# Benchtop robot for sorting specimen tubes

## Who needs it
Builders of laboratory automation fit a robot into their own sorting benches. Staff work beside it, and a fence would take the room that the bench should save. They need a small four-axis SCARA arm with a lift and a gripper.

## Work
- Tubes 13 x 75 mm with 16 mm caps, in full racks of 18 mm pitch; caps end 104 mm above the bench
- One tube picked, shown to the customer's reader and put away in 10 s
- Reach 500 mm to the tube, over 160° in front
- Vertical travel 350 mm, starting low enough for racks on the bench
- Payload 0.5 kg; finger travel 50 mm in all, for customers' own fingers
- Repeatability ±0.2 mm

## People
- ISO 10218-1 and ISO/TS 15066, without a fence
- Someone may lean on the stopped arm's wrist with 150 N
- A power cut drops neither arm nor tube
- A trapped person can free the arm by hand, also without power
- No cables outside the arm

## Fit
- Base within 250 x 250 mm, height under 800 mm, mass under 25 kg
- Mains 90 to 264 V, rated 365 W, by an IEC C14 inlet
- RJ45 for Ethernet; nine-pin D-sub for two stop channels and a serial line
- Dry laboratory, 15 to 30 °C

## Business
- 300 a year, middle price: cost matters, but not before safety
- We have CNC machining, sheet metal, printing and assembly, with suppliers for castings, mouldings, extrusions, grinding, finishing and electronics

The designer's answer:

## Three loads that set the sizes

- **A leaning hand.** 150 N at the wrist, 433 mm from the shoulder, gives 65 N m. The arm's weight adds about 14 N m, from estimated masses: 79 N m.
- **The lift.** I estimate 7.7 kg of moving parts. With the payload, 8.2 kg x 9.81 = 80 N.
- **The full rack.** Caps of 16 mm at 18 mm pitch leave 2 mm between them.

## Where the height comes from

| Choice | Taken | Alternative, and why it loses |
|---|---|---|
| Vertical travel | Column lifts the whole arm | A quill at the wrist: 350 travel + 90 gripper + 40 link + 350 retracted quill = 830 mm, over the limit |
| Lift drive | Toothed belt | A screw of 10 mm lead: stiffer, but 500 mm/s needs 3,000 rpm |
| Joint drive | Belts, 5:1 and 4:1 | A 100:1 reducer multiplies rotor inertia by 10,000 instead of 25; a hand could hardly push it |
| Drives of the four axes | In the inner link | In the column, where the supplies and shoulder motor already take the room |

The links are 225 and 210 mm, the tube 120 mm beyond the wrist. The elbow stops 12° short of straight, so true reach is 433 + 120 = 553 mm.

## A column that lets the arm out

The column is an extrusion, open in front; a cover down the middle leaves two 13 mm slots. Two arms of the shoulder housing pass through them, carrying the shoulder belt and the harness. The shoulder motor hangs inside the column. Polyester tapes on four rollers close the slots as the carriage moves.

Two ball blocks run on a 15 mm rail, 62 mm apart. A leaning hand acts 641 mm from the rail: 96 N m, about 121 N m with the arm's weight, or 2 kN a block. More spacing would be stiffer, but further down it needs a longer, heavier carriage plate, and further up the shoulder's screws are in the way.

The lift has two stages: 18 to 80 teeth, then a 16-tooth pulley with a steel-cord AT5 belt. Its 1.3 N m motor brake holds 1.3 x 4.44 / 0.0127 = 454 N, against 230 N from arm and hand. The belt's eight teeth on the pulley bear about as much, 450 N, so a larger overload may jump a tooth. A sudden brake stop can add the full 454 N to the belt's own tension. Six teeth at each clamped end would hold only 340 N by the same measure and could drop the arm, so each end has eleven: 11 x 56 = 616 N leaves 162 N for that tension, its upper limit. The five more teeth of 5 mm at each end cost 50 mm of travel, and two posts raise the lower buffers by as much.

## Force at each axis

| Axis | Rated / peak | What it must do |
|---|---|---|
| Lift | 100 / 300 N | Hold 80 N; the rest accelerates |
| Shoulder | 2.3 / 6.8 N m | Turn about 0.55 kg m² (estimate): 6.8 / 0.55 = 12 rad/s², so 90° takes 0.7 s |
| Elbow | 1.2 / 3.6 N m | Turn about 0.13 kg m² (estimate): 28 rad/s² |
| Wrist | 0.34 / 1.0 N m | Turn gripper and tube |
| Fingers | 19 / 57 N together | Grip, and open against 16 N of spring |

At full reach and peak torque the shoulder pushes the tube sideways with only 6.8 / 0.553 = 12 N; with the arm folded it pushes harder. Its pinion pulls the 9 mm belt with 1.43 / 0.0086 = 166 N; I allow about 180 N, a thin margin to be tested.

## Joints that carry cables

Shoulder and elbow share one joint. A hollow steel spindle hangs from the part above. The output pulley turns round it on two 30 x 42 x 7 angular contact bearings and carries the next link. The 20 mm bore passes eight leads at the shoulder.

The bearing centres are 15 mm apart, which keeps the arm flat. The price is 79 / 0.015 = 5.3 kN a bearing when someone leans, less what the back-to-back arrangement gains. That is the joint's weak spot: bearings of this size have a static rating of only about 3 kN. The gain must be worked out from their contact angle; if it is too small, the joint needs a longer spacer or larger bearings.

The shoulder's stop pin meets urethane bumpers. The elbow's meets a pin in a urethane bush, which blocks the straight pose and leaves the folded one free. The wrist has a slip ring and no stop.

The inner link's underside rises 2° toward the shoulder. The brake button there stands 1.8 mm proud, and the outer link passes with a 1.5 mm gap; the slope gives the button room. The folded outer link still hides it, so that link's own cover carries a second one, near the elbow.

## Fingers between caps

Each jaw has a 90° vee with rubber pads and ends in two prongs. Opened 1.5 mm a side and square to the rack, they clear neighbouring caps by at least 1.2 mm. Turned, they do not fit a full rack.

One pinion drives two racks, so both fingers move alike, 27.5 mm each. A spring keeps 5 N a finger without power. Four pads at 0.71 x 5 N and friction 0.5 hold 7 N, against 4.9 N of payload at rest.

## Making 300 a year

| Pieces | Material | Process and what it asks |
|---|---|---|
| Column, front cover | 6063-T6 | Extrusion and flat bar; the rail seat, slot lips and ends are milled true |
| Base, top plate, shoulder, links, gripper housing | 6061-T6 | Milled; no casting tools to pay off; pocket corners suit 3 to 16 mm cutters |
| Carriage plate | 7075-T6 | Milled, with a ledge for the blocks |
| Sheet covers, tray, guard, most motor plates | 5052-H32 | Laser cut, bent where needed |
| Spindles, nuts, spacers, jackshaft | C45 steel | Turned; running seats ground |
| Output pulleys | 6061-T6 | Turned, teeth milled, anodised |
| Finger mounts, fingers, jaws | 6061-T6 | Milled, black anodised |
| Racks, pinion | C360 brass, 303 stainless | Cut teeth |
| Tape rollers; light band | Acetal; acrylic | Turned; machined |
| Boards | FR4 | Reflow soldered |

Motors with absolute encoders, belts, small pulleys, bearings, rails, supplies and slip ring are bought.

## One harness, one loop

Two supplies on a tray give 48 V and 24 V; the first is trimmed to 45 V. The harness climbs the back wall, makes a rolling loop of two flat cables, and goes through the slots and the shoulder spindle. Because the drives sit in the link, the lift motor's cable must make the whole journey too.

A stop closes the brake at once while the controller ramps the other axes down. About a second later the gates lose their supply.

## Building and service

1. Build the lift drive on the base, and the carriage with its rail and tensioned belt on the bench.
2. Lower the carriage into the column, screw down the rail, and set the column on the base.
3. Fit the top plate and supply tray, clamp the lift belt through the right slot, and hook the tapes.
4. Hang each link under the joint above; fit the gripper last.

The supply tray lifts out through the top plate. Link covers and the shoulder belt's cover come off with the arm in place.

## Verdicts

| Target | Result |
|---|---|
| Reach 500 mm, 160° | Met: 553 mm, 186° |
| Travel 350 mm, racks on the bench | Met: 350 mm; jaw tips from 59 to 409 mm, and at 92 mm when they grip a racked tube |
| Tubes and full racks | Met with the gripper square to the rack and the tubes upright and centred; leaning or shifted tubes to be tested: the rack's 15 mm openings let a tube move 1 mm, nearly all of the 1.2 mm, so the prongs may need chamfered tips |
| Payload 0.5 kg | Met, except in a sudden stop on the way down (see power cut): the lift's rated 100 N exceeds 80 N; motor and spring grip with 14.5 N a finger and hold 4 x 0.71 x 14.5 x 0.5 = 21 N, against 0.5 x (9.8 + 27) = 18 N at the lift's peak |
| Finger travel 50 mm | Met: 55 mm |
| 10 s a tube | To be tested |
| ±0.2 mm | To be tested; encoders sit before the belts |
| ISO 10218-1, ISO/TS 15066 | Missed as yet: the lift can press with 300 N plus its weight, so the controller must limit it to PL d, category 3, for which its one processor needs a second beside it; contact forces are then to be tested |
| 150 N lean | To be tested: the brake holds, but the joint bearings must be checked against their static rating, then proof-loaded |
| Power cut drops nothing | To be tested for the arm: the belt's ends hold the brake's 454 N and 616 - 454 = 162 N of the belt's tension, but its teeth on the pulley bear only 450 N. A wider belt must come in, or a brake of 1 N m, whose 350 N still hold arm and hand. Met for the tube, by the grip spring. A 0.5 kg payload is held at rest, but slips when the brake stops a fast descent at up to (454 - 80) / 8.2 = 46 m/s²: the spring allows only 7 / 0.5 - 9.8 = 4. Any stop does the same, as the gripper loses its supply too; a finger lock or a softer braking must be worked out. A filled tube, some 15 g, pulls with only 0.015 x 56 = 0.8 N |
| Freeing by hand without power | Missed for the lift: its two release buttons need 24 V. A battery must feed the brake through them, and a resting contact short the lift's windings too, so that the arm sinks instead of dropping; it must close only after the brake has stopped the lift, or both would pull on the belt. Shoulder and elbow move, damped by shorted windings |
| No outside cables | Met: all run inside column, links and hollow joints |
| Base, height, mass | Met: 216 x 225 mm, 711 mm, 20 kg |
| 90 to 264 V, three connectors | Met: both supplies take that range; C14, RJ45 and D-sub sit in the panel |
| 365 W | To be tested; motor ratings add up to 335 W at the shafts, and losses would take all five past 365 W, so the controller must cap their sum |
| Dry laboratory, 15 to 30 °C | No seals needed; drive heat in the link to be tested |
| 300 a year, middle price | Processes suit the volume; not costed |

## Before release

All three steps hold up the release:

1. Work out what the brake release, and the model with it, still lacks: a battery for 24 V and 0.3 A with its charger and place, and the contact that shorts the lift's windings, with its delay and the speed at which the arm then sinks. Then free a dummy hand by each button with the mains unplugged.
2. Fit the wider belt or weaker brake, and pull the belt's clamped ends to 616 N. Then pull the carriage down until the brake slips; the belt must not jump on its pulley.
3. Add the controller's second processor and the finger lock or softer braking, and check the joint bearings against their static rating.

design.py (build123d, millimetres) builds the pieces and their assembly, and ends with product, the parts list, where each made piece names the folder of its shop programs. Its other words: bodies: what moves as one, the first standing still; joins: how the copies of a body hold; joints: a tree, each at 0 in the pose drawn; stops: copies that meet at the end of a range; couples: gears, screws, belts and cables; springs: their two ends; cables: drawn only; order: each copy with the way it comes from, and how far; show: about six seconds of the product at work; stands: false if it is held, hung or bolted down; mounted: what a wall, door or bench holds; yearly: how many are made in a year; spec: the ratings, loads, sizes and flows of such a product; drives: what moves each axis; tools: tool points with their payload. Part 1 of 5:

FILE: design.py
"""Four-axis collaborative SCARA that sorts specimen tubes: belt lift in a column, shoulder, elbow, wrist and servo gripper."""

import math
from collections import namedtuple
from functools import cache

from build123d import *


# ---------------------------------------------------------------- axes and pose
INNER_L, OUTER_L, TOOL_X = 225, 210, 120
SHOULDER_Y = -74
STROKE, LIFT_LOW = 350, 260  # height of the shoulder housing's underside at the bottom of the stroke
SHOULDER_SWING, ELBOW_LIMIT, WRIST_SWING = 93, 12, 960
FINGER_STROKE, FINGER_SHUT = 27.5, 29.5  # each finger; its mount's distance from the middle when shut
LIFT_AT, SHOULDER_AT, ELBOW_AT, WRIST_AT, FINGER_AT = 63, 31, 272, -58, 2.5
GAP = 1.5  # between one link and the next
SHEET, WALL, EDGE_R, LEAD_IN, SEAM, EDGE_BREAK = 2.5, 3, 2, 0.5, 0.3, 0.3
BIG_R, MID_R, SMALL_R = 8.5, 6.5, 3.2  # inside corners left by cutters of 16, 12 and 6

# ---------------------------------------------------------------- screws: ISO coarse threads
PITCH = {2: 0.4, 2.5: 0.45, 3: 0.5, 4: 0.7, 5: 0.8, 6: 1}
CLEAR = {2: 2.4, 2.5: 2.9, 3: 3.4, 4: 4.5, 5: 5.5, 6: 6.6}
CAP_HEAD = {2: 3.8, 2.5: 4.5, 3: 5.5, 4: 7, 5: 8.5, 6: 10}
COUNTERBORE = {4: 8, 5: 10, 6: 11}
WASHER = {3: (3.2, 7, 0.5), 4: (4.3, 9, 0.8)}
HEX_KEY = {2: 1.5, 2.5: 2, 3: 2.5, 4: 3, 5: 4, 6: 5}
CLINCH_NUT, LOCK_WASHER, NUT = (6.3, 1.5, 4.2, 0.9), (4.1, 7.6, 0.9), (7, 3.2)  # M3, M4, M4
PRESS = 0.02  # holes that keep an m6 pin are reamed so much under size
SLOT_PLAY, SLOT_TRAVEL = 0.03, 1  # the second dowel of a pair stands in a slot that points at the first
SUNK_HEAD, DRILL_POINT = 2.24, 0.3  # times the diameter

# ---------------------------------------------------------------- belts and pulleys
Tooth = namedtuple("Tooth", "pitch width back land depth root tip groove flange rim round entry")
GT3 = Tooth(3, 9, 0.8, 0.38, 1, 1.7, 0.85, 1.14, 1.2, 10.3, 0.87, 0.25)  # 3MGT, the 3 mm GT tooth
GT2 = Tooth(2, 6, 0.38, 0.254, 0.68, 1.15, 0.55, 0.75, 1, 7, 0.57, 0.15)  # 2 mm round tooth
AT5 = Tooth(5, 16, 0.9, 0.61, 1.2, 3.6, 2.5, 1.3, 1.5, 17, None, None)  # AT5 with steel cords: eight teeth in mesh carry 450 N, the cords 1260 N
PRESSURE_ANGLE = 20
PINION_TEETH, PINION_HUB, MOTOR_SHAFT = 18, 5.5, 8
JOINT_TEETH, REDUCTION_TEETH, LIFT_TEETH, IDLER_TEETH = 90, 80, 16, 16
WRIST_PINION_TEETH, WRIST_PINION_HUB, WRIST_TEETH, SMALL_SHAFT = 20, 4, 80, 4
REDUCTION_BELT, SHOULDER_BELT, ELBOW_BELT, WRIST_BELT = 282, 459, 339, 280  # pitch lengths
SHAFT_FLAT, IDLER_SLEEVE, IDLER_FOOT = 0.5, 2, 5
Key = namedtuple("Key", "w length shaft sunk keyway x")
MOTOR_KEY = Key(3, 16, MOTOR_SHAFT, 1.8, 5.4, -9.5)  # round-ended, 3 x 3 as servo motors of these frames have it; x counts from the shaft's end

# ---------------------------------------------------------------- motors
Motor = namedtuple("Motor", "size length pilot boss circle screws thread shaft reach rated flange key")
LIFT_MOTOR = Motor(60, 76, 50, 2.5, 70, 4, 4, MOTOR_SHAFT, 25, 0.318, 7, MOTOR_KEY)  # 60 mm servo frame, with plain holes in its flange
SHOULDER_MOTOR = Motor(40, 80.5, 30, 2.5, 46, 4, 4, MOTOR_SHAFT, 25, 0.477, 5, MOTOR_KEY)  # 40 mm servo frame, likewise
ELBOW_MOTOR = Motor(60, 34, 22, 2, 44, 4, 3, MOTOR_SHAFT, 20, 0.25, None, MOTOR_KEY)  # the flat motors have threads in their face
SMALL_MOTOR = Motor(43, 19, 16, 1.2, 28, 3, 3, SMALL_SHAFT, 11.5, 0.09, None, None)
OVERLOAD, EFFICIENCY, TENSION_SLOT = 3, 0.95, 3

# ---------------------------------------------------------------- base and column
BASE_W, BASE_D, BASE_T, BASE_FRONT, BASE_R = 216, 225, 12, -55, 5
BENCH_HOLES = [(s * 94, y) for s in (-1, 1) for y in (-35, 150)]  # for M6
BENCH_DOWELS = [(s * 84, -22) for s in (-1, 1)]
HEIGHT, TOP_T = 711, 10
COLUMN_TOP = HEIGHT - TOP_T
COLUMN_W, COLUMN_BULGE, COLUMN_D, COLUMN_FRONT_R, COLUMN_BACK_R = 120, 10, 156, 3, 6
COLUMN_WALL, COLUMN_LIP, COLUMN_BACK, COLUMN_INSIDE, DIE_R = 5, 4, 6, 122, 1
SLOT_X, SLOT_W = 35, 13
COVER_W, COVER_SUNK, COVER_PLAY, COVER_R = 2 * SLOT_X - SLOT_W, 2, 0.15, 1.5
COVER_SCREWS = [(s * 22, COLUMN_TOP + TOP_T / 2) for s in (-1, 1)]
PORTS, PORT_BOSS, PORT_THREAD = [(s * x, y) for s in (-1, 1) for x, y in ((53, 9), (18.5, 148))], 12, 17  # screw ports
COLUMN_DOWELS, DOWEL_BOSS = [(-65.5, COLUMN_D / 2), (63, 45)], 10  # the first is pressed into the base, the second into the column
COLUMN_DOWEL, COLUMN_DOWEL_IN, BASE_SLOT_DEEP = (4, 10), 6, 5
RAIL_Y, RAIL_PAD_W, RAIL_SHOULDER, COLUMN_STOCK = 142, 26, 2, 0.6  # the stock is milled off the rail's seat, the lips and the ends
DIVIDER_X, DIVIDER_Y = 40.5, 98  # a rib between the lift belt and the cable loop
PANEL_X, PANEL_Y, PANEL_Z, PANEL_W, PANEL_H, PANEL_RIM = -66.5, 70, 61, 74, 88, 8
PANEL_SCREWS = [(PANEL_Y + a * (PANEL_W / 2 - 4.5), PANEL_Z + b * (PANEL_H / 2 - 4.5)) for a in (-1, 1) for b in (-1, 1)]
PANEL_SEAT, PANEL_WINDOW, PANEL_SEAT_R, WINDOW_DEPTH = (PANEL_W + 1, PANEL_H + 1), (PANEL_W - 2 * PANEL_RIM, PANEL_H - 2 * PANEL_RIM), 4.2, 12
INLET_AT, INLET_CUT, INLET_SCREW_SPAN = (65, 51), (27.5, 47.5), 40  # IEC 60320 C14 with switch and fuse
DSUB_AT, DSUB_CUT, DSUB_SCREW_SPAN = (59, 88), (19.6, 11), 25  # DE-9
INLET_FLANGE, INLET_DEPTH, INLET_PINS_Y, INLET_SWITCH_Y, INLET_TILT = (31, 51.5, 3), 24, -13.5, 14, 9
ETHERNET_AT, ETHERNET_CUT = (88, 87), (15, 17)  # RJ45
BASE_EARTHS, COLUMN_EARTHS, PANEL_EARTH = [(-24, 48), (-36, 72), (-47, 72)], [(0, 650), (0, 668)], (46, 64)
DECK_EARTH, LINK_EARTH, EARTH_STUD, LUG_T = (-18, 80), (-26, 0), 8, 0.8

# ---------------------------------------------------------------- lift
Rail = namedtuple("Rail", "w h waist pitch hole head sink top gap block_w block_l steel_l along across thread deep")
RAIL15 = Rail(15, 15, 11, 60, 4.5, 7.5, 5.3, 28, 4.3, 34, 61.4, 39.4, 26, 26, 4, 5)  # 15 mm profile rail
RAIL9 = Rail(9, 6.5, 7.4, 20, 3.5, 6, 3.5, 10, 2, 20, 28.9, 18.9, 10, 15, 3, 3)  # 9 mm miniature rail: a block bears 11.8 N m in roll, 7.4 in pitch and yaw
RAIL_L, RAIL_Z, BLOCKS_Z = 540, 360, (-24, -86)
LIFT_MOTOR_AT, JACK_Y = (110.5, 44), 82
JACK_LEFT, JACK_RIGHT, JACK_HEAD_R, JACK_LIP, JACK_FOOT = -10, 21.5, 18, 1.5, (46, 76)
JACK_NOSE_Y, JACK_NOSE_Z = 114, (77, 86)
JACK_BEARING = (12, 28, 8)  # 6001
INNER_RING = {12: 17.1, 20: 23.8, 30: 34.2}  # outside diameters, by bore
JACK_COLLAR, JACK_END_D, JACK_END = 16, 10, 60
JACK_FOOT_SCREWS = [(x, y) for x in (-2, 13.5) for y in (53, 69)]
LIFT_PLATE_T, LIFT_PLATE_SCREWS, LIFT_PLATE_HOLE = 5, [(52, 34), (70, 42)], 5.5
LIFT_PIVOT, LIFT_PIVOT_D, LIFT_PIVOT_L, LIFT_TENSIONER = (61, 20), 5, 14, (17.5, 108)
REDUCTION_KEY, LIFT_KEY = Key(4, 14, JACK_BEARING[0], 2.5, 7.8, 30.5), Key(3, 16, JACK_END_D, 1.8, 6.4, 50)  # DIN 6885 A
REDUCTION_X, REDUCTION_BOSS, REDUCTION_NOSE, TOOTHED_W = 33, 24, 3.5, 11
LIFT_BELT_X, LIFT_SPAN = 49, 575
FORK_X, FORK_SLOT, FORK_W, FORK_BELOW, FORK_ABOVE, FORK_BRIDGE, FORK_PIN = (35, 63), 21, 26, 8, 24, 8, 6
JACK_SCREWS, JACK_LOCKS = [(LIFT_BELT_X, JACK_Y + s * 7) for s in (-1, 1)], [(LIFT_BELT_X + s * 9, JACK_Y) for s in (-1, 1)]
POST_L, POST_HEX, POST_STUD = 50, 7, 8  # the lower buffers stand on posts, which stop the belt anchor short of the reduction pulley
BUFFER_D, BUFFER_H, BUFFER_STUD, LOWER_BUFFERS, UPPER_BUFFERS = 10, 8, 6, [(-4, 109), (7.5, 109)], [(s * 6, 109) for s in (1, -1)]
ROLLER_Y, ROLLER_OFF, ROLLER_R, ROLLER_FLANGE, ROLLER_PLAY = 23.5, 20, 17.5, (1, 1.5), 0.15
ROLLER_BLOCK, AXLE_D, AXLE_L = (50, 16, 28), 6, 12  # ISO 7379 shoulder screw
ROLLER_BLOCK_SCREWS = [(s * 15, ROLLER_Y) for s in (-1, 1)]
GUARD_Y, GUARD_W, GUARD_Z, GUARD_SCREWS = 8.5, 90, (50, 186), [(s * 6, ROLLER_Y) for s in (-1, 1)]
TAPE_W, TAPE_T = 16, 0.3
TAPE_BAR_T, TAPE_BAR_H, TAPE_BAR_FOOT, TAPE_HOOK_Z = 1.5, 13, 16, 8
TAPE_BAR_SCREWS, KEY_HOLE = [(s * 5.5, 17) for s in (-1, 1)], 4
TRAY_X, TRAY_Y, TRAY_W, TRAY_L, TRAY_FLANGE, TRAY_RIB, TRAY_PLAY = -60.5, 85, 74, 585, 26, 2.5, 0.5
HATCH, HATCH_SEAT, HATCH_X = (36, 80), (39, 100), -43  # the tray comes out through the top plate
TRAY_SCREWS, LID_SCREWS = ([(HATCH_X, TRAY_Y + s * y) for s in (-1, 1)] for y in (24, 44.5))
LID_NOTCHES, LID_NOTCH = [(HATCH_X - s * 10, TRAY_Y + s * 54) for s in (-1, 1)], (16, 6.5)
MOTOR_SUPPLY, MOTOR_SUPPLY_AT = (220, 62, 31), (TRAY_Y, 471)
LOGIC_SUPPLY, LOGIC_SUPPLY_AT = (190, 42, 26), (96, 226)
SHUNT_REGULATOR, SHUNT_REGULATOR_AT = (76, 50, 24), (TRAY_Y, 642)
DUCT, DUCT_Y, DUCT_Z, DUCT_INSET, INSERT_D = (15, 20, 3), 62, (126, 336), 25, 4  # the mains leads' tube on the tray
TRUNKING, TRUNKING_X, TRUNKING_Z = (20, 15, 1), -42, (150, 630)
LOOP_X, FLAT_W, FLAT_T, FLAT_SQUEEZE = 42, 20, 2.5, 0.2  # the loop's two flat cables lie on each other
SADDLE_W, SADDLE_H, SADDLE_T, SADDLE_SCREW_SPAN = 33, 10, 3.4, 27  # the clamps at both ends of the loop
HANGER_Y, HANGER_T, HANGER_L, HANGER_SCREW_SPAN = 128, 8, 50, 18
CLIP_T, CLIP_W, CLIP_TAB = 1.2, 10, 8  # P-clips; the tab runs from the bundle to the screw
LOOP_CLIP_AT, LOOP_CLIP_D, INNER_CLIP_D, OUTER_CLIP_D = (-18, 118), 14, 10, 4

# ---------------------------------------------------------------- joints: z = 0 is the underside of the link that carries them
Joint = namedtuple("Joint", "bearing first spacer thread end bore collar flange flange_t pilot pilot_h circle screw seat tooth teeth belt_z rim neck barrel lip hub_circle dowel")
LARGE = Joint(bearing=(30, 42, 7), first=4.5, spacer=8, thread=28, end=-2.5, bore=20, collar=33.5, flange=58, flange_t=5, pilot=26, pilot_h=2, circle=46, screw=4, seat=34.5,
              tooth=GT3, teeth=JOINT_TEETH, belt_z=12, rim=TOOTHED_W, neck=62, barrel=52, lip=38.5, hub_circle=52, dowel=3)
SMALL = Joint(bearing=(20, 32, 7), first=2.5, spacer=6, thread=18, end=-3, bore=12.6, collar=23.4, flange=42, flange_t=4, pilot=24, pilot_h=1.5, circle=32, screw=3, seat=29,
              tooth=GT2, teeth=WRIST_TEETH, belt_z=7.5, rim=8, neck=46, barrel=38, lip=28.8, hub_circle=39, dowel=2.5)
NUT_PITCH, NUT_SLOT, NUT_SLOT_DEEP, RELIEF, RING_SEAT, SLIP_FIT, DOWEL_IN = 1, 3, 1.5, 2, 2, 0.04, 4
PILOT_RELIEF = 0.3  # over a spindle's pilot, so that only its flange bears
STOP_R, STRIKER, STRIKER_L = 35.5, 8, 20
STOP_PIN, STOP_PIN_L, STOP_BUSH, STOP_BUSH_L = 6, 40, 18, 24  # the elbow's stop pin tilts in a urethane bush
BUMPER_D, BUMPER_L, BUMPER_R, SHOULDER_STOP, RUBBER_FIT = 15, 16, 38, 95, 0.3  # the shoulder's striker runs into urethane bumpers
SLIP_RING_D, SLIP_RING_L, SLIP_RING_FLANGE, SLIP_RING_STUB = 12.5, 26, 21, 5
SLIP_SLEEVE, SLIP_SLEEVE_HOLE, O_RING, O_RING_ROOM = 8.5, 8, (16, 1.5), 1.2

# ---------------------------------------------------------------- carriage and shoulder: z = 0 is the housing's underside
SHOULDER_R, HOUSING_H, BAND_H = 49, 44, 7
BAND_RIM, BAND_W = 3.5, 12
CAP_SCREWS = [(0, -9), *[(s * 31.5, SHOULDER_Y - 26.5) for s in (-1, 1)]]
ARM_W, ARM_WALL = 11, 2
DECK_FRONT, DECK_NECK, DECK_BACK, DECK_W = 7.5, 36.5, 105, 50
BELT_ROOM, PULLEY_ROOM_R, CABLE_FLOOR, CABLE_WAY = 20, 45.5, 32, 14
CABLE_ENTRY, CABLE_JOIN_Y, DECK_BLOCK = (31, 82), 68, 87
IDLERS = [(s * 25.5, 21) for s in (1, -1)]
SHOULDER_PLATE_SCREWS, SHOULDER_PLATE_T, SHOULDER_SLACK, SHOULDER_TAKE_UP = [(0, 38.5), (-15, 96.5), (15, 96.5)], 6, 4, 3
PLATE_LUG_Y, PLATE_LUG_W, PLATE_LUG_H = (23, 31), 14, 12
BELT_COVER_SCREWS = [(s * 18, -14) for s in (-1, 1)]
STRAP_SCREWS = [(s * 15, 60) for s in (-1, 1)]
EAR_X, ANCHOR_SCREWS_X, ANCHOR_X, ANCHOR_T = 48, (31, 43), 26, 10
CLAMP_Z, CLAMP_L, CLAMP_T, CLAMP_RISE, CLAMP_SQUEEZE, BELT_END_GAP = -58.5, 57, 5, 3.5, 0.1, 5
CLAMP_GROOVE, CLAMP_VEE, CLAMP_TEETH = 3.9, 60, 11
CLAMP_HOLES = [(35.5, z) for z in (11, -6, -23)]  # in line with the right slot, and under the tape bar
PLATE_T, PLATE_REBATE, PLATE_LEDGE, PLATE_LEDGE_TOP = 10, 1, 3, 5
LOOP_EAR_Z, LOOP_EAR_T, LOOP_EAR_H = -25, 6, 14
DECK_SCREWS, DECK_DOWEL = [(s * 17, z) for s in (-1, 1) for z in (17, 37)], (0, 26)
LAMP_BOARD_R, LAMP_BOARD_T, LAMP_BOARD_BACK = (17, 35), 1, -6
LAMP_BOARD_SCREWS = [(s * 26, -12) for s in (-1, 1)]

# ---------------------------------------------------------------- links: z = 0 is the top, x runs to the next axis
ELBOW_R, WRIST_R = 48, 37
INNER_H, INNER_SLOPE, INNER_KINK = 65, 2, 168  # the underside rises from the kink toward the shoulder
OUTER_H = 40
Nose = namedtuple("Nose", "start room notch")  # a link's wall comes down to its underside round the next joint, and the cover stops short of that
INNER_NOSE, OUTER_NOSE = Nose(20, 45, 49), Nose(14, 30, 33)
CLIP_SCREWS = [(0, s * LARGE.hub_circle / 2) for s in (-1, 1)]
PAD_T, CABLE_SLOT, CABLE_HOLE, COVER_BOSS = 9, 18, 25, 11
INNER_ROOF, INNER_BAY, INNER_LEDGE, ELBOW_MOTOR_Z = 4, (113, 194), (36.5, 176), 26
ELBOW_PLATE_SCREWS = [(x, y) for x in (-20, 20) for y in (-41, 41)]
INNER_SLOPE_SCREWS, INNER_FLAT_SCREWS = [(-42, 0), (18, -42), (18, 42)], [(186, -41), (186, 41)]
BUTTON_AT, OUTER_BUTTON_AT, BUTTON_D, BUTTON_DEPTH, BUTTON_TRAVEL = (-8, -22), (26, 2), 12, 18, 1.5
CELL_D, CELL_L, CELL_CLIP_AT, CELL_STUD, CELL_OVER = 14.5, 50.5, (135, 22), 10, 13  # IEC ER14505
OUTER_BAY, OUTER_LEDGE, WRIST_MOTOR_Z = (99, 186), (29, 144), 17.5
WRIST_PLATE_SCREWS = [(x, y) for x in (-11, 11) for y in (-33, 33)]
OUTER_COVER_SCREWS = [(-41, 0), (18, -40), (18, 40), (170, -32.5), (170, 32.5)]
BOARD_T, BOARD_R, BOARD_HOLE, BOARD_INSET, LOW_STANDOFF, HIGH_STANDOFF, STANDOFF_STUD = 1.6, 2, 3.2, 4, 5, 20, 4.5
MAIN_BOARD, MAIN_BOARD_X, GRIPPER_BOARD, GRIPPER_BOARD_X = (74, 80), 72, (56, 62), 66
DRIVE_PLUGS = {"lift": 19, "48 V": 0, "shoulder": -18, "wrist": 13, "elbow": -8.5, "gripper": -27}  # across the link
CONTROLLER_PLUGS = {"lamp": 27, "ethernet": 17, "24 V": 5, "stop": -10, "button": -25, "cell": -24}
FLAT_CABLE_X, GRIPPER_PLUG_Y, SLIP_RING_PLUG_X, LAMP_PLUG_Y = -8, -12, 22, -19
PEG_D, PEG_IN, PEG_SPANS = 3, 4.6, {2: 0, 4: 0, 8: 4.7, 10: 7.7}  # Micro-Fit 3.0 sockets by their ways
THERMAL_PAD = (42, 50, 2)
BRIDGE_CHIP, BRIDGE_CHIPS = (15.9, 11, 3.5), [(x, y) for x in (-11, 11) for y in (-19, 19)]  # HSOP-36

# ---------------------------------------------------------------- gripper: z = 0 is the top, x runs to the fingers
NECK_R, BOX_BACK, BOX_FRONT, BOX_W, GRIPPER_H = 32, 31, 86, 136, 37
NOTCH_X, NOTCH_LIP = 61, (79, 13)
PLUG_AT, PLUG_D, PLUG_HEAD, PLUG_SUNK = (50, 32), 12, (15.5, 1.5), 1
GRIP_MOTOR_X, GRIP_MOTOR_Z, GRIPPER_PAD = 44, -22, (20, 6.5)
GRIP_PLATE_SCREWS, GRIP_PLATE_DOWELS, GRIP_DOWEL = [(38.5, s * 44) for s in (-1, 1)], [(38.5, s * 52) for s in (-1, 1)], (2.5, 6)
GRIPPER_COVER_SCREWS = [(-8, -25), (-8, 25), (81.5, 0)]
GUIDE_X, GUIDE_Z, GUIDE_L, GUIDE_LEDGE, GUIDE_SHOULDER, BLOCK_INSET = 72.5, -15, 135, 66, 1.5, 4
MODULE, GEAR_TEETH, BACKLASH, GEAR_HUB, GEAR_FACE = 0.5, 18, 0.05, (7.6, 5.3), 4.2
RACK_ENDS, RACK_BACK, RACK_T, RACK_RELIEF, RACK_SCREW_OFF, RACK_SCREW_SPAN = (-6, 61), 5, 4, 0.4, 2.2, 8
MOUNT_W, MOUNT_T, MOUNT_WING, TONGUE_END, TONGUE_W, TONGUE_T = 16, 4, 13, 98, 12, 7
FINGER_SCREWS, FINGER_T = [(87, 0), (94, 0)], 4
SPRING_X, SPRING_POST_Y, SPRING_EYE, SPRING_D, SPRING_WIRE, SPRING_COILS, SPRING_FREE = 57.5, 5, 3, 4.6, 0.6, 86, 56
JAW_W, JAW_BACK, JAW_L, JAW_VEE, JAW_MOUTH, JAW_SCREW_Y, JAW_SCREW_SPAN = 19, 15, 57, 90, 16, 12, 10
PRONG_L, PRONG_BACK, SCALLOP_D, SCALLOP_Y = 16, 12, 18, 16  # each jaw ends in two prongs, which go down between the caps of a full rack
JAW_PAD, JAW_PAD_SQUEEZE = (14, 5, 1), 0.2

# ---------------------------------------------------------------- what it works on
TUBE_D, TUBE_L, TUBE_CAP_D, TUBE_CAP_H, TUBE_CAP_OVER, TUBE_GRIPPED = 13, 75, 16, 18, 7, 12  # 13 x 75 specimen tube
GRID_PLACES, GRID_PITCH, GRID_BAR, GRID_BASE, GRID_LEVELS = (7, 14), 18, 3, (146, 272, 22), (34, 72)
PICK_PLACE, DROP_PLACE, SORTED_RACK_AT, READER_AT = (6, 7), (4, 1), (198, -284), (0, -590)
UNSORTED = {"Red": [(2, 0), (4, 0), (6, 11), (6, 5)], "Blue": [(4, 2), (6, 1), (4, 11)], "Purple": [(2, 2), (2, 6), (2, 8), (4, 6)], "Orange": [(2, 4), (2, 11), (4, 4), (4, 8), (6, 3), (6, 9)]}
SORTED_PLACE = (4, 0)


# ================================================================ helpers
RISING, HANGING = (Align.CENTER, Align.CENTER, Align.MIN), (Align.CENTER, Align.CENTER, Align.MAX)
SIDES = {"top": ((0, 0, 0), 2), "below": ((180, 0, 0), 2), "front": ((90, 0, 0), 1), "back": ((-90, 0, 0), 1), "right": ((0, 90, 0), 0), "left": ((0, -90, 0), 0)}
FLIP = Rot(180, 0, 0)


def spots(side, level, points):
    """Places on a face that looks to that side, their z pointing out of it; the points give the other two coordinates."""
    turn, axis = SIDES[side]
    return [Location((*p[:axis], level, *p[axis:]), turn) for p in points]


def polar(r, angle, about=(0, 0)):
    return about[0] + r * math.cos(math.radians(angle)), about[1] + r * math.sin(math.radians(angle))


def bolt_circle(d, count=4, about=(0, 0)):
    return [polar(d / 2, (k + 0.5) * 360 / count, about) for k in range(count)]


def shifted(points, x, y=0):
    return [(a + x, b + y) for a, b in points]


def mirrored(half):
    """A whole outline from its half at +x."""
    return half + [(-x, y) for x, y in reversed(half)]


def turned(profile):
    """The solid of a profile (radius, z) about z."""
    with BuildPart() as solid:
        with BuildSketch(Plane.XZ):
            Polygon(*profile, align=None)
        revolve(axis=Axis.Z)
    return solid.part


def bore_out(places, profile):
    cutter = turned([(0, 0), *profile, *([(0, profile[-1][1])] if profile[-1][0] else [])])
    with Locations(*places):
        add(cutter, mode=Mode.SUBTRACT)


def drill(places, d, depth):
    bore_out(places, [(d / 2, 0), (d / 2, -depth)])


def blind(places, d, depth, core, beyond):
    step = [(core / 2, -depth), (core / 2, -depth - beyond)] if beyond else []
    bore_out(places, [(d / 2, 0), (d / 2, -depth), *step, (0, -depth - beyond - DRILL_POINT * core)])


def tap(places, d, grip):
    """Blind threads for screws that enter by grip."""
    blind(places, d, grip + 2 * PITCH[d], d - PITCH[d], 2 * PITCH[d])


def ream(places, d, depth):
    blind(places, d, depth, round(d - 0.2, 1), 1)


def countersink(places, d, depth):
    head, hole = SUNK_HEAD * d / 2, CLEAR[d] / 2
    bore_out(places, [(head, 0), (hole, hole - head), (hole, -depth)])


def counterbore(places, d, sunk, depth):
    bore_out(places, [(COUNTERBORE[d] / 2, 0), (COUNTERBORE[d] / 2, -sunk), (CLEAR[d] / 2, -sunk), (CLEAR[d] / 2, -depth)])


def seat(places, d, depth):
    """A round seat with its lead-in."""
    bore_out(places, [(d / 2 + LEAD_IN, 0), (d / 2, -LEAD_IN), (d / 2, -depth)])


def dowel_slot(side, level, dowels, d, depth):
    """The slot for the second of two dowels, with its lead-in: it keeps the piece from turning about the first, whatever their distance."""
    (x0, y0), (x1, y1), w = *dowels, d + SLOT_PLAY
    place = Pos(x1, y1, level) * Rot(0, 0, math.degrees(math.atan2(y1 - y0, x1 - x0))) * Rot(*SIDES[side][0])
    with BuildPart() as cutter:
        with BuildSketch():
            SlotCenterToCenter(SLOT_TRAVEL, w)
        extrude(amount=-depth)
        with BuildSketch():
            SlotCenterToCenter(SLOT_TRAVEL, w + 2 * EDGE_BREAK)
        extrude(amount=-EDGE_BREAK, taper=45)
    add(place * cutter.part, mode=Mode.SUBTRACT)


def span(x0, x1, y0, y1, r=0, mode=Mode.ADD):
    """A rectangle between limits, in the sketch at hand."""
    with Locations(((x0 + x1) / 2, (y0 + y1) / 2)):
        RectangleRounded(abs(x1 - x0), abs(y1 - y0), r, mode=mode) if r else Rectangle(abs(x1 - x0), abs(y1 - y0), mode=mode)


def discs(points, d, mode=Mode.ADD):
    with Locations(*points):
        Circle(d / 2, mode=mode)


def outline(points, mode=Mode.ADD):
    area = sum(a[0] * b[1] - b[0] * a[1] for a, b in zip(points, points[1:] + points[:1]))
    Polygon(*(points if area > 0 else points[::-1]), align=None, mode=mode)


def corners(sketch, *points):
    """The sketch's vertices nearest to the points."""
    return [sketch.vertices().sort_by_distance((*p, 0))[0] for p in points]


def cutter_corners(r):
    """Gives the pocket in the sketch at hand the round corners of its cutter."""
    offset(amount=-r)
    offset(amount=r)


def sink(sketch, z0, z1, mode=Mode.SUBTRACT):
    extrude(sketch.moved(Location((0, 0, z0))), amount=z1 - z0, dir=(0, 0, 1), mode=mode)


@cache
def link_outline(length, r0, r1):
    """Two round ends and their tangents."""
    a = math.degrees(math.acos((r0 - r1) / length))
    with BuildSketch() as plan:
        with BuildLine():
            Line(polar(r0, -a), polar(r1, -a, (length, 0)))
            ThreePointArc(polar(r1, -a, (length, 0)), (length + r1, 0), polar(r1, a, (length, 0)))
            Line(polar(r1, a, (length, 0)), polar(r0, a))
            ThreePointArc(polar(r0, a), (-r0, 0), polar(r0, -a))
        make_face()
    return plan.sketch


def shoulder_outline(inset):
    """Round in front, square toward the column."""
    r = SHOULDER_R - inset
    with BuildSketch() as plan:
        discs([(0, SHOULDER_Y)], 2 * r)
        span(-r, r, SHOULDER_Y, -GAP - inset)
        fillet(plan.vertices().group_by(Axis.Y)[-1], EDGE_R if inset == 0 else SMALL_R)
    return plan.sketch


# ---------------------------------------------------------------- teeth and belt runs
def pitch_r(tooth, teeth):
    return teeth * tooth.pitch / (2 * math.pi)


def tip_r(tooth, teeth):
    return pitch_r(tooth, teeth) - tooth.land


def groove_arcs(tooth, teeth):
    """A pulley's rim, each arc by three points: round grooves that run into the tips with an entry radius. A groove lies on +x."""
    tip, step, arcs = tip_r(tooth, teeth), 360 / teeth, []
    middle, lip, apart = tip - tooth.groove + tooth.round, tip - tooth.entry, tooth.round + tooth.entry
    half = math.degrees(math.acos((middle ** 2 + lip ** 2 - apart ** 2) / (2 * middle * lip)))
    for angle in (k * step for k in range(teeth)):
        entries = []
        for s in (-1, 1):
            centre, crest = Vector(polar(lip, angle + s * half)), Vector(polar(tip, angle + s * half))
            flank = centre + (Vector(polar(middle, angle)) - centre) * (tooth.entry / apart)
            entries.append([tuple(p)[:2] for p in (crest, centre + (crest + flank - centre * 2).normalized() * tooth.entry, flank)][::-s])
        down, up = entries
        arcs += [down, [down[-1], polar(tip - tooth.groove, angle), up[0]], up, [up[-1], polar(tip, angle + step / 2), polar(tip, angle + step - half)]]
    return arcs


def involute_outline(module, teeth, backlash):
    """Hobbed teeth; a gap lies on +x."""
    r, alpha = module * teeth / 2, math.radians(PRESSURE_ANGLE)
    root, tip, base = r - 1.25 * module, r + module, r * math.cos(alpha)
    thick = module * math.pi / 2 - backlash

    def half_gap(at):
        roll = math.acos(min(base / at, 1))
        return math.degrees(math.pi / teeth - thick / (2 * r) - math.tan(alpha) + alpha + math.tan(roll) - roll)

    edges, step = [], 360 / teeth
    for k in range(teeth):
        down, up = ([polar(at, k * step + s * half_gap(at)) for at in (tip, (tip + root) / 2, root)] for s in (-1, 1))
        crest = up[0], polar(tip, (k + 0.5) * step), polar(tip, (k + 1) * step - half_gap(tip))
        edges += [Edge.make_three_point_arc(*down), Edge.make_line(down[-1], up[-1]), Edge.make_three_point_arc(*up[::-1]), Edge.make_three_point_arc(*crest)]
    return Face(Wire(edges))


class BeltRun:
    """The pitch line round wheels (x, y, teeth), counter-clockwise. A belt tooth lies at groove degrees on the first wheel."""

    def __init__(self, tooth, wheels, groove=0):
        self.tooth, self.legs, self.length = tooth, [], 0
        circles = [(x, y, pitch_r(tooth, n)) for x, y, n in wheels]
        pairs = list(zip(circles, circles[1:] + circles[:1]))
        normals = [math.degrees(math.atan2(b[1] - a[1], b[0] - a[0]) - math.acos((a[2] - b[2]) / math.dist(a[:2], b[:2]))) for a, b in pairs]
        for k, (a, b) in enumerate(pairs):
            wrap = (normals[k] - normals[k - 1]) % 360
            self.legs.append((self.length, a[:2], a[2], normals[k - 1], wrap))
            self.length += math.radians(wrap) * a[2] + math.sqrt(math.dist(a[:2], b[:2]) ** 2 - (a[2] - b[2]) ** 2)
        self.phase = math.radians(groove - normals[-1]) * circles[0][2] % tooth.pitch

    def point(self, s, out):
        start, centre, r, first, wrap = [leg for leg in self.legs if leg[0] <= s % self.length][-1]
        on = min(s % self.length - start, math.radians(wrap) * r)
        angle = first + math.degrees(on / r)
        return polar(s % self.length - start - on, angle + 90, polar(r + out, angle, centre))

    def groove(self, wheel):
        """The angle of a belt tooth on that wheel."""
        start, _, r, first, _ = self.legs[wheel]
        return first + math.degrees((self.phase - start) % self.tooth.pitch / r)


def fitted(tooth, length, wheels, low, high):
    """The place between low and high at which wheels(place) stretch a belt of that length."""
    for _ in range(40):
        middle = (low + high) / 2
        low, high = (middle, high) if BeltRun(tooth, wheels(middle)).length < length else (low, middle)
    return low


# ================================================================ worked-out sizes
CARRIAGE_Z = LIFT_LOW + LIFT_AT
JACK_Z = fitted(GT3, REDUCTION_BELT, lambda z: [(JACK_Y, z, REDUCTION_TEETH), (*LIFT_MOTOR_AT, PINION_TEETH)], 90, 110)
IDLER_Z = JACK_Z + LIFT_SPAN
LIFT_R = pitch_r(AT5, LIFT_TEETH)
BELT_FACE = JACK_Y - LIFT_R + AT5.land  # the inside of the lift belt's front run
ANCHOR_FRONT, ANCHOR_TEETH_X = BELT_FACE + CLAMP_RISE, (LIFT_BELT_X - AT5.rim / 2, LIFT_BELT_X + AT5.rim / 2)
ANCHOR_SCREWS = [(x, ANCHOR_FRONT + ANCHOR_T / 2) for x in ANCHOR_SCREWS_X]
CLAMP_FRONT = BELT_FACE - AT5.land - AT5.back + CLAMP_SQUEEZE - CLAMP_T
CLAMPS_Z = [CLAMP_Z + s * (CLAMP_L / 2 + LEAD_IN) for s in (1, -1)]
CLAMP_SCREWS = [hole for z in CLAMPS_Z for hole in shifted(CLAMP_HOLES, 0, z)]
CLAMP_GROOVES = [CLAMP_Z + s * (BELT_END_GAP / 2 + (k + 0.5) * AT5.pitch) for s in (-1, 1) for k in range(CLAMP_TEETH)]
CLAMP_GROOVE_DEEP = CLAMP_GROOVE / 2 / math.tan(math.radians(CLAMP_VEE / 2))
JACK_ANGLE = 180 + math.degrees((JACK_Z - CARRIAGE_Z - CLAMP_GROOVES[0]) % AT5.pitch / LIFT_R)  # the belt's teeth lie in the anchor's grooves
JACK_START, JACK_STEP = JACK_LEFT + JACK_LIP, LIFT_BELT_X - AT5.rim / 2 - AT5.flange
JACK_KEEPERS = [polar(JACK_BEARING[1] / 2 + 3.5, a, (JACK_Y, JACK_Z)) for a in (-42, -130)]
PLATE_BACK = RAIL_Y - RAIL15.top
PLATE_Z = (JACK_NOSE_Z[1] + POST_L + BUFFER_H - LIFT_LOW, COLUMN_TOP - BUFFER_H - LIFT_LOW - STROKE)  # each end meets its buffers
LOOP_EAR_Y, SADDLE_DEEP = PLATE_BACK - PLATE_T + LOOP_EAR_T, 2 * (FLAT_T - FLAT_SQUEEZE)
HANGER_GRIP_Z = COLUMN_TOP - HANGER_L + SADDLE_H / 2 + 1
COLUMN_INNER_BACK, RAIL_FOOT = COLUMN_D - COLUMN_BACK, RAIL_Z - RAIL_L / 2
BLOCK_SCREWS = [(a * RAIL15.across / 2, z + b * RAIL15.along / 2) for z in BLOCKS_Z for a in (-1, 1) for b in (-1, 1)]
ROLLERS_Z = (BASE_T + ROLLER_OFF, COLUMN_TOP - ROLLER_OFF)
TAPE_Y = ROLLER_Y - ROLLER_R
TRAY_TOP = HEIGHT - SHEET
GEAR_R = MODULE * GEAR_TEETH / 2
MOUNT_Z, TONGUE = GUIDE_Z - RAIL9.top, (GUIDE_X + RAIL9.block_w / 2, TONGUE_END)
MOUNT_Y = FINGER_SHUT + FINGER_AT
NOTCH_Y = FINGER_SHUT - TONGUE_W / 2  # the shut fingers stop here
MOUNT_RACK_HOLES = [[(GRIP_MOTOR_X + a * (GEAR_R + RACK_SCREW_OFF), b * RACK_SCREW_SPAN / 2) for b in (-1, 1)] for a in (-1, 1)]  # for the rear and the front rack
RACK_Z = MOUNT_Z - MOUNT_T
FINGER_Z = MOUNT_Z - (MOUNT_T + TONGUE_T) / 2
SPRING_Z = (RACK_Z + SHEET - GRIPPER_H) / 2
SPRING_ENDS = (WALL - BOX_W / 2 + SPRING_EYE + 2, MOUNT_Y + SPRING_POST_Y - 1)
SPRING_L = SPRING_ENDS[1] - SPRING_ENDS[0]
JAW_FLANK = TUBE_CAP_D / 2 + JAW_PAD[2] - JAW_PAD_SQUEEZE
JAW_APEX = JAW_FLANK / math.sin(math.radians(JAW_VEE / 2))
JAW_TIP = FINGER_Z - FINGER_T - JAW_L
JAW_SCREWS = [(s * JAW_SCREW_SPAN / 2, JAW_SCREW_Y) for s in (-1, 1)]
GUIDE_SCREWS = [(GUIDE_X + a * RAIL9.across / 2, b * RAIL9.along / 2 - BLOCK_INSET) for a in (-1, 1) for b in (-1, 1)]
RACK_SCREWS = [(s * RACK_SCREW_SPAN / 2, -RACK_SCREW_OFF) for s in (-1, 1)]
RACK_GAPS = [MOUNT_Y + k * math.pi * MODULE for k in range(-13, 18)]  # one gap faces the pinion
ELBOW_STOP = [(INNER_L + STOP_R, 0)]
BUMPER_ANGLE = SHOULDER_STOP + math.degrees(math.acos((STOP_R ** 2 + BUMPER_R ** 2 - (STRIKER + BUMPER_D) ** 2 / 4) / (2 * STOP_R * BUMPER_R)))
BUMPERS = [polar(BUMPER_R, s * BUMPER_ANGLE - 90, (0, SHOULDER_Y)) for s in (-1, 1)]
ELBOW_SEAT, WRIST_SEAT = LARGE.seat - INNER_H, SMALL.seat - OUTER_H
SLIP_RING_Z = SMALL.seat + PILOT_RELIEF  # the underside of its flange, which lies against the floor of the pilot's seat
UNDERSIDE = Pos(INNER_KINK, 0, -INNER_H) * Rot(0, INNER_SLOPE, 0) * Pos(-INNER_KINK, 0, 0)  # the inner link's sloping face


def shoulder_wheels(y):
    return [(0, SHOULDER_Y, JOINT_TEETH), (*IDLERS[0], IDLER_TEETH), (0, y, PINION_TEETH), (*IDLERS[1], IDLER_TEETH)]


SHOULDER_MOTOR_Y = fitted(GT3, SHOULDER_BELT, shoulder_wheels, 60, 90)
ELBOW_MOTOR_X = INNER_L - fitted(GT3, ELBOW_BELT, lambda c: [(c, 0, JOINT_TEETH), (0, 0, PINION_TEETH)], 60, 120)
WRIST_MOTOR_X = OUTER_L - fitted(GT2, WRIST_BELT, lambda c: [(c, 0, WRIST_TEETH), (0, 0, WRIST_PINION_TEETH)], 60, 120)
LIFT_RUN = BeltRun(AT5, [(JACK_Y, JACK_Z, LIFT_TEETH), (JACK_Y, IDLER_Z, LIFT_TEETH)], JACK_ANGLE)
REDUCTION_RUN = BeltRun(GT3, [(JACK_Y, JACK_Z, REDUCTION_TEETH), (*LIFT_MOTOR_AT, PINION_TEETH)], JACK_ANGLE)
SHOULDER_RUN = BeltRun(GT3, shoulder_wheels(SHOULDER_MOTOR_Y), SHOULDER_AT - 90)
ELBOW_RUN = BeltRun(GT3, [(INNER_L, 0, JOINT_TEETH), (ELBOW_MOTOR_X, 0, PINION_TEETH)], ELBOW_AT)
WRIST_RUN = BeltRun(GT2, [(OUTER_L, 0, WRIST_TEETH), (WRIST_MOTOR_X, 0, WRIST_PINION_TEETH)], WRIST_AT)


def rail_holes(rail, length):
    count = math.ceil(length / rail.pitch)
    return [(k - (count - 1) / 2) * rail.pitch for k in range(count)]


def board_holes(size, x=0):
    return [(x + a * (size[0] / 2 - BOARD_INSET), b * (size[1] / 2 - BOARD_INSET)) for a in (-1, 1) for b in (-1, 1)]


def supply_holes(size, y=0, z=0):
    return [(y + a * (size[1] / 2 - 10), z + b * round(0.3 * size[0])) for a in (-1, 1) for b in (-1, 1)]


def motor_holes(motor, about=(0, 0)):
    return bolt_circle(motor.circle, motor.screws, about)


def pair(at, apart):
    return [(at[0] + s * apart / 2, at[1]) for s in (-1, 1)]


RAIL_SCREWS = [(0, RAIL_Z + z) for z in rail_holes(RAIL15, RAIL_L)]
GUIDE_RAIL_SCREWS = [(GUIDE_X, y) for y in rail_holes(RAIL9, GUIDE_L) if abs(abs(y) - MOUNT_Y + BLOCK_INSET) > (RAIL9.block_l + RAIL9.head) / 2]  # those that the blocks leave free
SUPPLY_SCREWS = [hole for size, place in ((MOTOR_SUPPLY, MOTOR_SUPPLY_AT), (LOGIC_SUPPLY, LOGIC_SUPPLY_AT), (SHUNT_REGULATOR, SHUNT_REGULATOR_AT)) for hole in supply_holes(size, *place)]
DUCT_X, DUCT_SCREWS = TRAY_X + SHEET + DUCT[0] / 2, [(DUCT_Y, DUCT_Z[0] + DUCT_INSET), (DUCT_Y, DUCT_Z[1] - DUCT_INSET)]
HANGER_SCREWS = pair((LOOP_X, HANGER_Y + HANGER_T / 2), HANGER_SCREW_SPAN)
HANGER_HOLES, LOOP_EAR_HOLES = (pair((LOOP_X, z), SADDLE_SCREW_SPAN) for z in (HANGER_GRIP_Z, LOOP_EAR_Z))


# ================================================================ base and column
def make_base_plate():
    with BuildPart() as base:
        with BuildSketch():
            span(-BASE_W / 2, BASE_W / 2, BASE_FRONT, BASE_FRONT + BASE_D, BASE_R)
        extrude(amount=BASE_T)
        chamfer(base.edges().group_by(Axis.Z)[-1], LEAD_IN)
        with BuildSketch(Plane.XY.offset(BASE_T)):  # the front cover stands in this groove
            span(-COVER_W / 2 - COVER_PLAY, COVER_W / 2 + COVER_PLAY, -COVER_PLAY, COLUMN_LIP + COVER_PLAY, COVER_R + COVER_PLAY)
        extrude(amount=-COVER_SUNK, mode=Mode.SUBTRACT)
        counterbore(spots("top", BASE_T, BENCH_HOLES), 6, 6, BASE_T)
        drill(spots("top", BASE_T, BENCH_DOWELS), 5, BASE_T)
        ream(spots("top", BASE_T, COLUMN_DOWELS[:1]), COLUMN_DOWEL[0] - PRESS, COLUMN_DOWEL_IN + 1)
        dowel_slot("top", BASE_T, COLUMN_DOWELS, COLUMN_DOWEL[0], BASE_SLOT_DEEP)
        tap(spots("top", BASE_T, BASE_EARTHS), 4, 6.5)
        counterbore(spots("below", 0, PORTS), 6, 6.5, BASE_T)
        counterbore(spots("below", 0, JACK_FOOT_SCREWS + ROLLER_BLOCK_SCREWS), 4, 4.5, BASE_T)
    return base.part


@cache
def column_outline(inset=0):
    """Flat front and back between bulged sides."""
    x = COLUMN_W / 2 - inset
    with BuildSketch() as plan:
        with BuildLine():
            Line((-x, 0), (x, 0))
            ThreePointArc((x, 0), (x + COLUMN_BULGE, COLUMN_D / 2), (x, COLUMN_D))
            Line((x, COLUMN_D), (-x, COLUMN_D))
            ThreePointArc((-x, COLUMN_D), (-x - COLUMN_BULGE, COLUMN_D / 2), (-x, 0))
        make_face()
        fillet(plan.vertices().group_by(Axis.Y)[0], COLUMN_FRONT_R)
        fillet(plan.vertices().group_by(Axis.Y)[-1], COLUMN_BACK_R)
    return plan.sketch


@cache
def column_section():
    """The extrusion: open in front, with screw ports, a stepped pad for the rail, a dividing rib, and grooves for the supply tray."""
    inside, groove, lips = COLUMN_INSIDE / 2, TRAY_W / 2 + TRAY_PLAY, SLOT_X + SLOT_W / 2 - COLUMN_STOCK
    with BuildSketch() as room:
        add(column_outline(COLUMN_WALL))
        span(-inside, COLUMN_W, COLUMN_LIP, COLUMN_INNER_BACK, mode=Mode.INTERSECT)
        discs(PORTS, PORT_BOSS, Mode.SUBTRACT)
        discs(COLUMN_DOWELS[1:], DOWEL_BOSS, Mode.SUBTRACT)
        span(-RAIL_PAD_W / 2, RAIL_PAD_W / 2, RAIL_Y - COLUMN_STOCK, COLUMN_D, mode=Mode.SUBTRACT)
        span(RAIL15.w / 2 - COLUMN_STOCK, RAIL_PAD_W / 2, RAIL_Y - RAIL_SHOULDER, COLUMN_D, mode=Mode.SUBTRACT)
        span(DIVIDER_X, COLUMN_W, DIVIDER_Y, DIVIDER_Y + TRAY_RIB, mode=Mode.SUBTRACT)
        for s in (-1, 1):
            lip = TRAY_X + SHEET + TRAY_PLAY
            span(-inside, lip + TRAY_RIB, TRAY_Y + s * groove, TRAY_Y + s * (groove + TRAY_RIB), mode=Mode.SUBTRACT)
            span(lip, lip + TRAY_RIB, TRAY_Y + s * (groove - TRAY_RIB), TRAY_Y + s * groove, mode=Mode.SUBTRACT)
        cutter_corners(DIE_R)
        span(-lips, lips, 0, COLUMN_LIP)
    with BuildSketch() as section:
        add(column_outline())
        add(room.sketch, mode=Mode.SUBTRACT)
        fillet(corners(section, *[(s * lips, y) for s in (-1, 1) for y in (0, COLUMN_LIP)]), LEAD_IN)
        discs(PORTS, 6 - PITCH[6], Mode.SUBTRACT)
    return section.sketch


def make_column():
    with BuildSketch() as milled:  # the lips, and the seat and shoulder that set the rail square to the faced foot
        span(-SLOT_X - SLOT_W / 2, SLOT_X + SLOT_W / 2, 0, COLUMN_LIP)
        span(-RAIL_PAD_W / 2, RAIL15.w / 2, RAIL_Y - RAIL_SHOULDER, RAIL_Y)
    with BuildSketch() as motor_room:  # the shoulder ends over the lift motor
        span(0, RAIL_PAD_W / 2, RAIL_Y - RAIL_SHOULDER, RAIL_Y)
    with BuildPart() as column:
        sink(column_section(), BASE_T, COLUMN_TOP, Mode.ADD)
        sink(milled.sketch, BASE_T, COLUMN_TOP)
        sink(motor_room.sketch, BASE_T, RAIL_FOOT)
        with BuildSketch(Plane.YZ.offset(PANEL_X)):  # seat and window of the connector panel
            with Locations((PANEL_Y, PANEL_Z)):
                RectangleRounded(*PANEL_SEAT, PANEL_SEAT_R)
        extrude(amount=-COLUMN_BULGE, mode=Mode.SUBTRACT)
        with BuildSketch(Plane.YZ.offset(PANEL_X)):
            with Locations((PANEL_Y, PANEL_Z)):
                RectangleRounded(*PANEL_WINDOW, PANEL_SEAT_R)
        extrude(amount=WINDOW_DEPTH, mode=Mode.SUBTRACT)
        drill(spots("left", PANEL_X, PANEL_SCREWS), 3, -PANEL_X - COLUMN_INSIDE / 2)
        tap(spots("front", RAIL_Y, RAIL_SCREWS + COLUMN_EARTHS), 4, 6.3)
        drill(spots("below", BASE_T, PORTS) + spots("top", COLUMN_TOP, PORTS), 6, PORT_THREAD)
        drill(spots("below", BASE_T, COLUMN_DOWELS[:1]), COLUMN_DOWEL[0], PANEL_Z - PANEL_H / 2 + PANEL_RIM - BASE_T)
        blind(spots("below", BASE_T, COLUMN_DOWELS[1:]), COLUMN_DOWEL[0] - PRESS, COLUMN_DOWEL_IN + 1, COLUMN_DOWEL[0] - PRESS, 0)
    return column.part


def hatch_outline(size, inset=0):
    with BuildSketch() as plan:
        with Locations((HATCH_X, TRAY_Y)):
            RectangleRounded(size[0] - 2 * inset, size[1] - 2 * inset, SMALL_R - inset)
    return plan.sketch


def make_top_plate():
    with BuildPart() as plate:
        with BuildSketch(Plane.XY.offset(COLUMN_TOP)):
            add(column_outline())
            with Locations((0, COLUMN_LIP - SMALL_R)):  # notch for the front cover, its corners cut out
                SlotCenterToCenter(COVER_W, 2 * SMALL_R, mode=Mode.SUBTRACT)
        extrude(amount=TOP_T)
        sink(hatch_outline(HATCH), COLUMN_TOP, HEIGHT)
        sink(hatch_outline(HATCH_SEAT), TRAY_TOP, HEIGHT)
        drill(spots("top", HEIGHT, LID_NOTCHES), *LID_NOTCH)  # a fingertip gets under each end of the lid
        drill(spots("top", TRAY_TOP, LID_SCREWS), 3, TOP_T - SHEET)
        countersink(spots("top", HEIGHT, PORTS), 6, TOP_T)
        countersink(spots("top", HEIGHT, ROLLER_BLOCK_SCREWS + HANGER_SCREWS), 4, TOP_T)
        counterbore(spots("top", HEIGHT, JACK_SCREWS), 4, 4.5, TOP_T)
        drill(spots("top", HEIGHT, JACK_LOCKS), 4, TOP_T)
        tap(spots("below", COLUMN_TOP, [*UPPER_BUFFERS, LOOP_CLIP_AT]), 4, 5)
        tap(spots("front", COLUMN_LIP, COVER_SCREWS), 3, 6)
    return plate.part


def make_supply_lid():
    # Lies flush in the top plate and carries the supply tray
    with BuildPart() as lid:
        sink(hatch_outline(HATCH_SEAT, SEAM), TRAY_TOP, HEIGHT, Mode.ADD)
        countersink(spots("top", HEIGHT, TRAY_SCREWS + LID_SCREWS), 3, SHEET)
    return lid.part


def make_front_cover():
    with BuildPart() as cover:
        with BuildSketch(Plane.XY.offset(BASE_T - COVER_SUNK)):
            span(-COVER_W / 2, COVER_W / 2, 0, COLUMN_LIP, COVER_R)
        extrude(amount=HEIGHT - BASE_T + COVER_SUNK)
        countersink(spots("front", 0, COVER_SCREWS), 3, COLUMN_LIP)
    return cover.part


def make_connector_panel():
    """Drawn flat: x runs along the column's depth, y up; z = 0 is its outer face."""
    with BuildPart() as panel:
        with BuildSketch():
            with Locations((PANEL_Y, PANEL_Z)):
                RectangleRounded(PANEL_W, PANEL_H, SMALL_R + 0.5)
            for at, size in ((INLET_AT, INLET_CUT), (DSUB_AT, DSUB_CUT), (ETHERNET_AT, ETHERNET_CUT)):
                with Locations(at):
                    RectangleRounded(*size, 1, mode=Mode.SUBTRACT)
            discs(PANEL_SCREWS, CLEAR[3], Mode.SUBTRACT)
            discs(pair(INLET_AT, INLET_SCREW_SPAN), CLINCH_NUT[2], Mode.SUBTRACT)
            discs([PANEL_EARTH], 4, Mode.SUBTRACT)
            discs(pair(DSUB_AT, DSUB_SCREW_SPAN), 2.5, Mode.SUBTRACT)
        extrude(amount=SHEET)
    return panel.part

def angle_section(t, upright, foot):
    """A sheet bent at a radius of its thickness: the outer corner at the origin, legs along +x (foot) and +y."""
    with BuildSketch() as section:
        outline([(0, 0), (foot, 0), (foot, t), (t, t), (t, upright), (0, upright)])
        fillet(corners(section, (0, 0)), 2 * t)
        fillet(corners(section, (t, t)), t)
    return section.sketch


def make_supply_tray():
    # Hangs from its lid and slides in the column's grooves
    with BuildPart() as tray:
        with BuildSketch(Plane((TRAY_X, TRAY_Y, TRAY_TOP), (1, 0, 0), (0, 1, 0))):
            add(angle_section(SHEET, TRAY_L, TRAY_FLANGE))
        extrude(amount=TRAY_W / 2, both=True)
        drill(spots("top", TRAY_TOP, TRAY_SCREWS), CLINCH_NUT[2], SHEET)
        countersink(spots("left", TRAY_X, SUPPLY_SCREWS + DUCT_SCREWS), 3, SHEET)
    return tray.part


def make_mains_duct():
    # An insulating tube that shuts the sleeved mains leads in along the tray, away from the carriage
    w, h, wall = DUCT
    with BuildPart() as duct:
        with BuildSketch(Plane.XY.offset(DUCT_Z[0])):
            with Locations((DUCT_X, DUCT_Y)):
                Rectangle(w, h)
                Rectangle(w - 2 * wall, h - 2 * wall, mode=Mode.SUBTRACT)
        extrude(amount=DUCT_Z[1] - DUCT_Z[0])
        drill(spots("left", TRAY_X + SHEET, DUCT_SCREWS), INSERT_D, wall)
    return duct.part


def make_foot_guard():
    # Stands behind the slots, and keeps a finger from the inlet's tabs and the lift's pulleys
    foot, neck = BASE_T + ROLLER_BLOCK[2], ROLLER_BLOCK[0] / 2 - 1
    with BuildPart() as guard:
        with BuildSketch(Plane.YZ):
            with Locations((GUARD_Y, foot)):
                add(angle_section(SHEET, GUARD_Z[0] - foot, ROLLER_Y + ROLLER_BLOCK[1] / 2 - GUARD_Y))
        extrude(amount=neck, both=True)
        with BuildSketch(Plane.XZ.offset(-GUARD_Y)):
            span(-GUARD_W / 2, GUARD_W / 2, *GUARD_Z, WALL)
        extrude(amount=-SHEET)
        drill(spots("below", foot, GUARD_SCREWS), CLEAR[3], SHEET)
    return guard.part


def make_loop_hanger():
    # Hangs under the top plate and carries the loop's fixed end
    with BuildPart() as hanger:
        with Locations((LOOP_X, HANGER_Y + HANGER_T / 2, COLUMN_TOP)):
            Box(SADDLE_W, HANGER_T, HANGER_L, align=HANGING)
        tap(spots("top", COLUMN_TOP, HANGER_SCREWS), 4, 10)
        drill(spots("front", HANGER_Y, HANGER_HOLES), 3, HANGER_T)
    return hanger.part


def make_loop_saddle():
    # Squeezes both flat cables against the hanger or the carriage plate, which lies at z = 0
    with BuildPart() as saddle:
        Box(SADDLE_W, SADDLE_H, SADDLE_DEEP + SADDLE_T, align=RISING)
        Box(FLAT_W + 2 * FLAT_SQUEEZE, SADDLE_H, SADDLE_DEEP, align=RISING, mode=Mode.SUBTRACT)
        drill(spots("below", 0, pair((0, 0), SADDLE_SCREW_SPAN)), CLEAR[3], SADDLE_DEEP + SADDLE_T)
    return saddle.part


# ================================================================ lift drive and slot tapes
def make_jackshaft_housing():
    outer = JACK_BEARING[1]
    with BuildPart() as housing:
        with BuildSketch(Plane.YZ.offset(JACK_LEFT)) as side:
            outline([(JACK_FOOT[0], BASE_T), (JACK_FOOT[1], BASE_T), (JACK_FOOT[1], JACK_NOSE_Z[0]), (JACK_NOSE_Y, JACK_NOSE_Z[0]), (JACK_NOSE_Y, JACK_NOSE_Z[1]),
                     (JACK_Y + JACK_HEAD_R, JACK_NOSE_Z[1]), (JACK_Y + JACK_HEAD_R, JACK_Z), (JACK_Y - JACK_HEAD_R, JACK_Z), (JACK_FOOT[0], JACK_Z / 2)])
            discs([(JACK_Y, JACK_Z)], 2 * JACK_HEAD_R)
            fillet(corners(side, (JACK_FOOT[1], JACK_NOSE_Z[0]), (JACK_Y + JACK_HEAD_R, JACK_NOSE_Z[1])), SMALL_R + 1)
        extrude(amount=JACK_RIGHT - JACK_LEFT)
        seat(spots("right", JACK_RIGHT, [(JACK_Y, JACK_Z)]), outer, JACK_RIGHT - JACK_LEFT - JACK_LIP)
        drill(spots("left", JACK_LEFT, [(JACK_Y, JACK_Z)]), outer - 3, JACK_LIP)
        tap(spots("right", JACK_RIGHT, JACK_KEEPERS + LIFT_PLATE_SCREWS), 4, 7.2)
        tap(spots("below", BASE_T, JACK_FOOT_SCREWS), 4, 8.5)
        ream(spots("right", JACK_RIGHT, [LIFT_PIVOT]), LIFT_PIVOT_D - PRESS, LIFT_PIVOT_L - LIFT_PLATE_T)
        drill(spots("top", JACK_NOSE_Z[1], [*LOWER_BUFFERS, LIFT_TENSIONER]), 4, JACK_NOSE_Z[1] - JACK_NOSE_Z[0])
    return housing.part


def jackshaft_profile():
    r, end, w, c = JACK_BEARING[0] / 2, JACK_END_D / 2 - 0.01, JACK_BEARING[2], LEAD_IN
    return [(0, JACK_START), (r - c, JACK_START), (r, JACK_START + c), (r, JACK_START + w), (JACK_COLLAR / 2, JACK_START + w), (JACK_COLLAR / 2, JACK_RIGHT - w), (r, JACK_RIGHT - w),
            (r, JACK_STEP - 2 * c), (r - c, JACK_STEP - c), (end, JACK_STEP - c), (end, JACK_END - c), (end - c, JACK_END), (0, JACK_END)]


def parallel_key(key):
    """In its place along its shaft, on the +x side."""
    with BuildPart() as bar:
        with BuildSketch(Plane.YZ.offset(key.shaft / 2 - key.sunk)):
            with Locations((0, key.x)):
                SlotOverall(key.length, key.w, rotation=90)
        extrude(amount=key.w)
    return bar.part


def make_jackshaft():
    keys = [parallel_key(key) for key in (REDUCTION_KEY, LIFT_KEY)]
    with BuildPart() as shaft:
        add(turned(jackshaft_profile()))
        add(keys, mode=Mode.SUBTRACT)
    return shaft.part
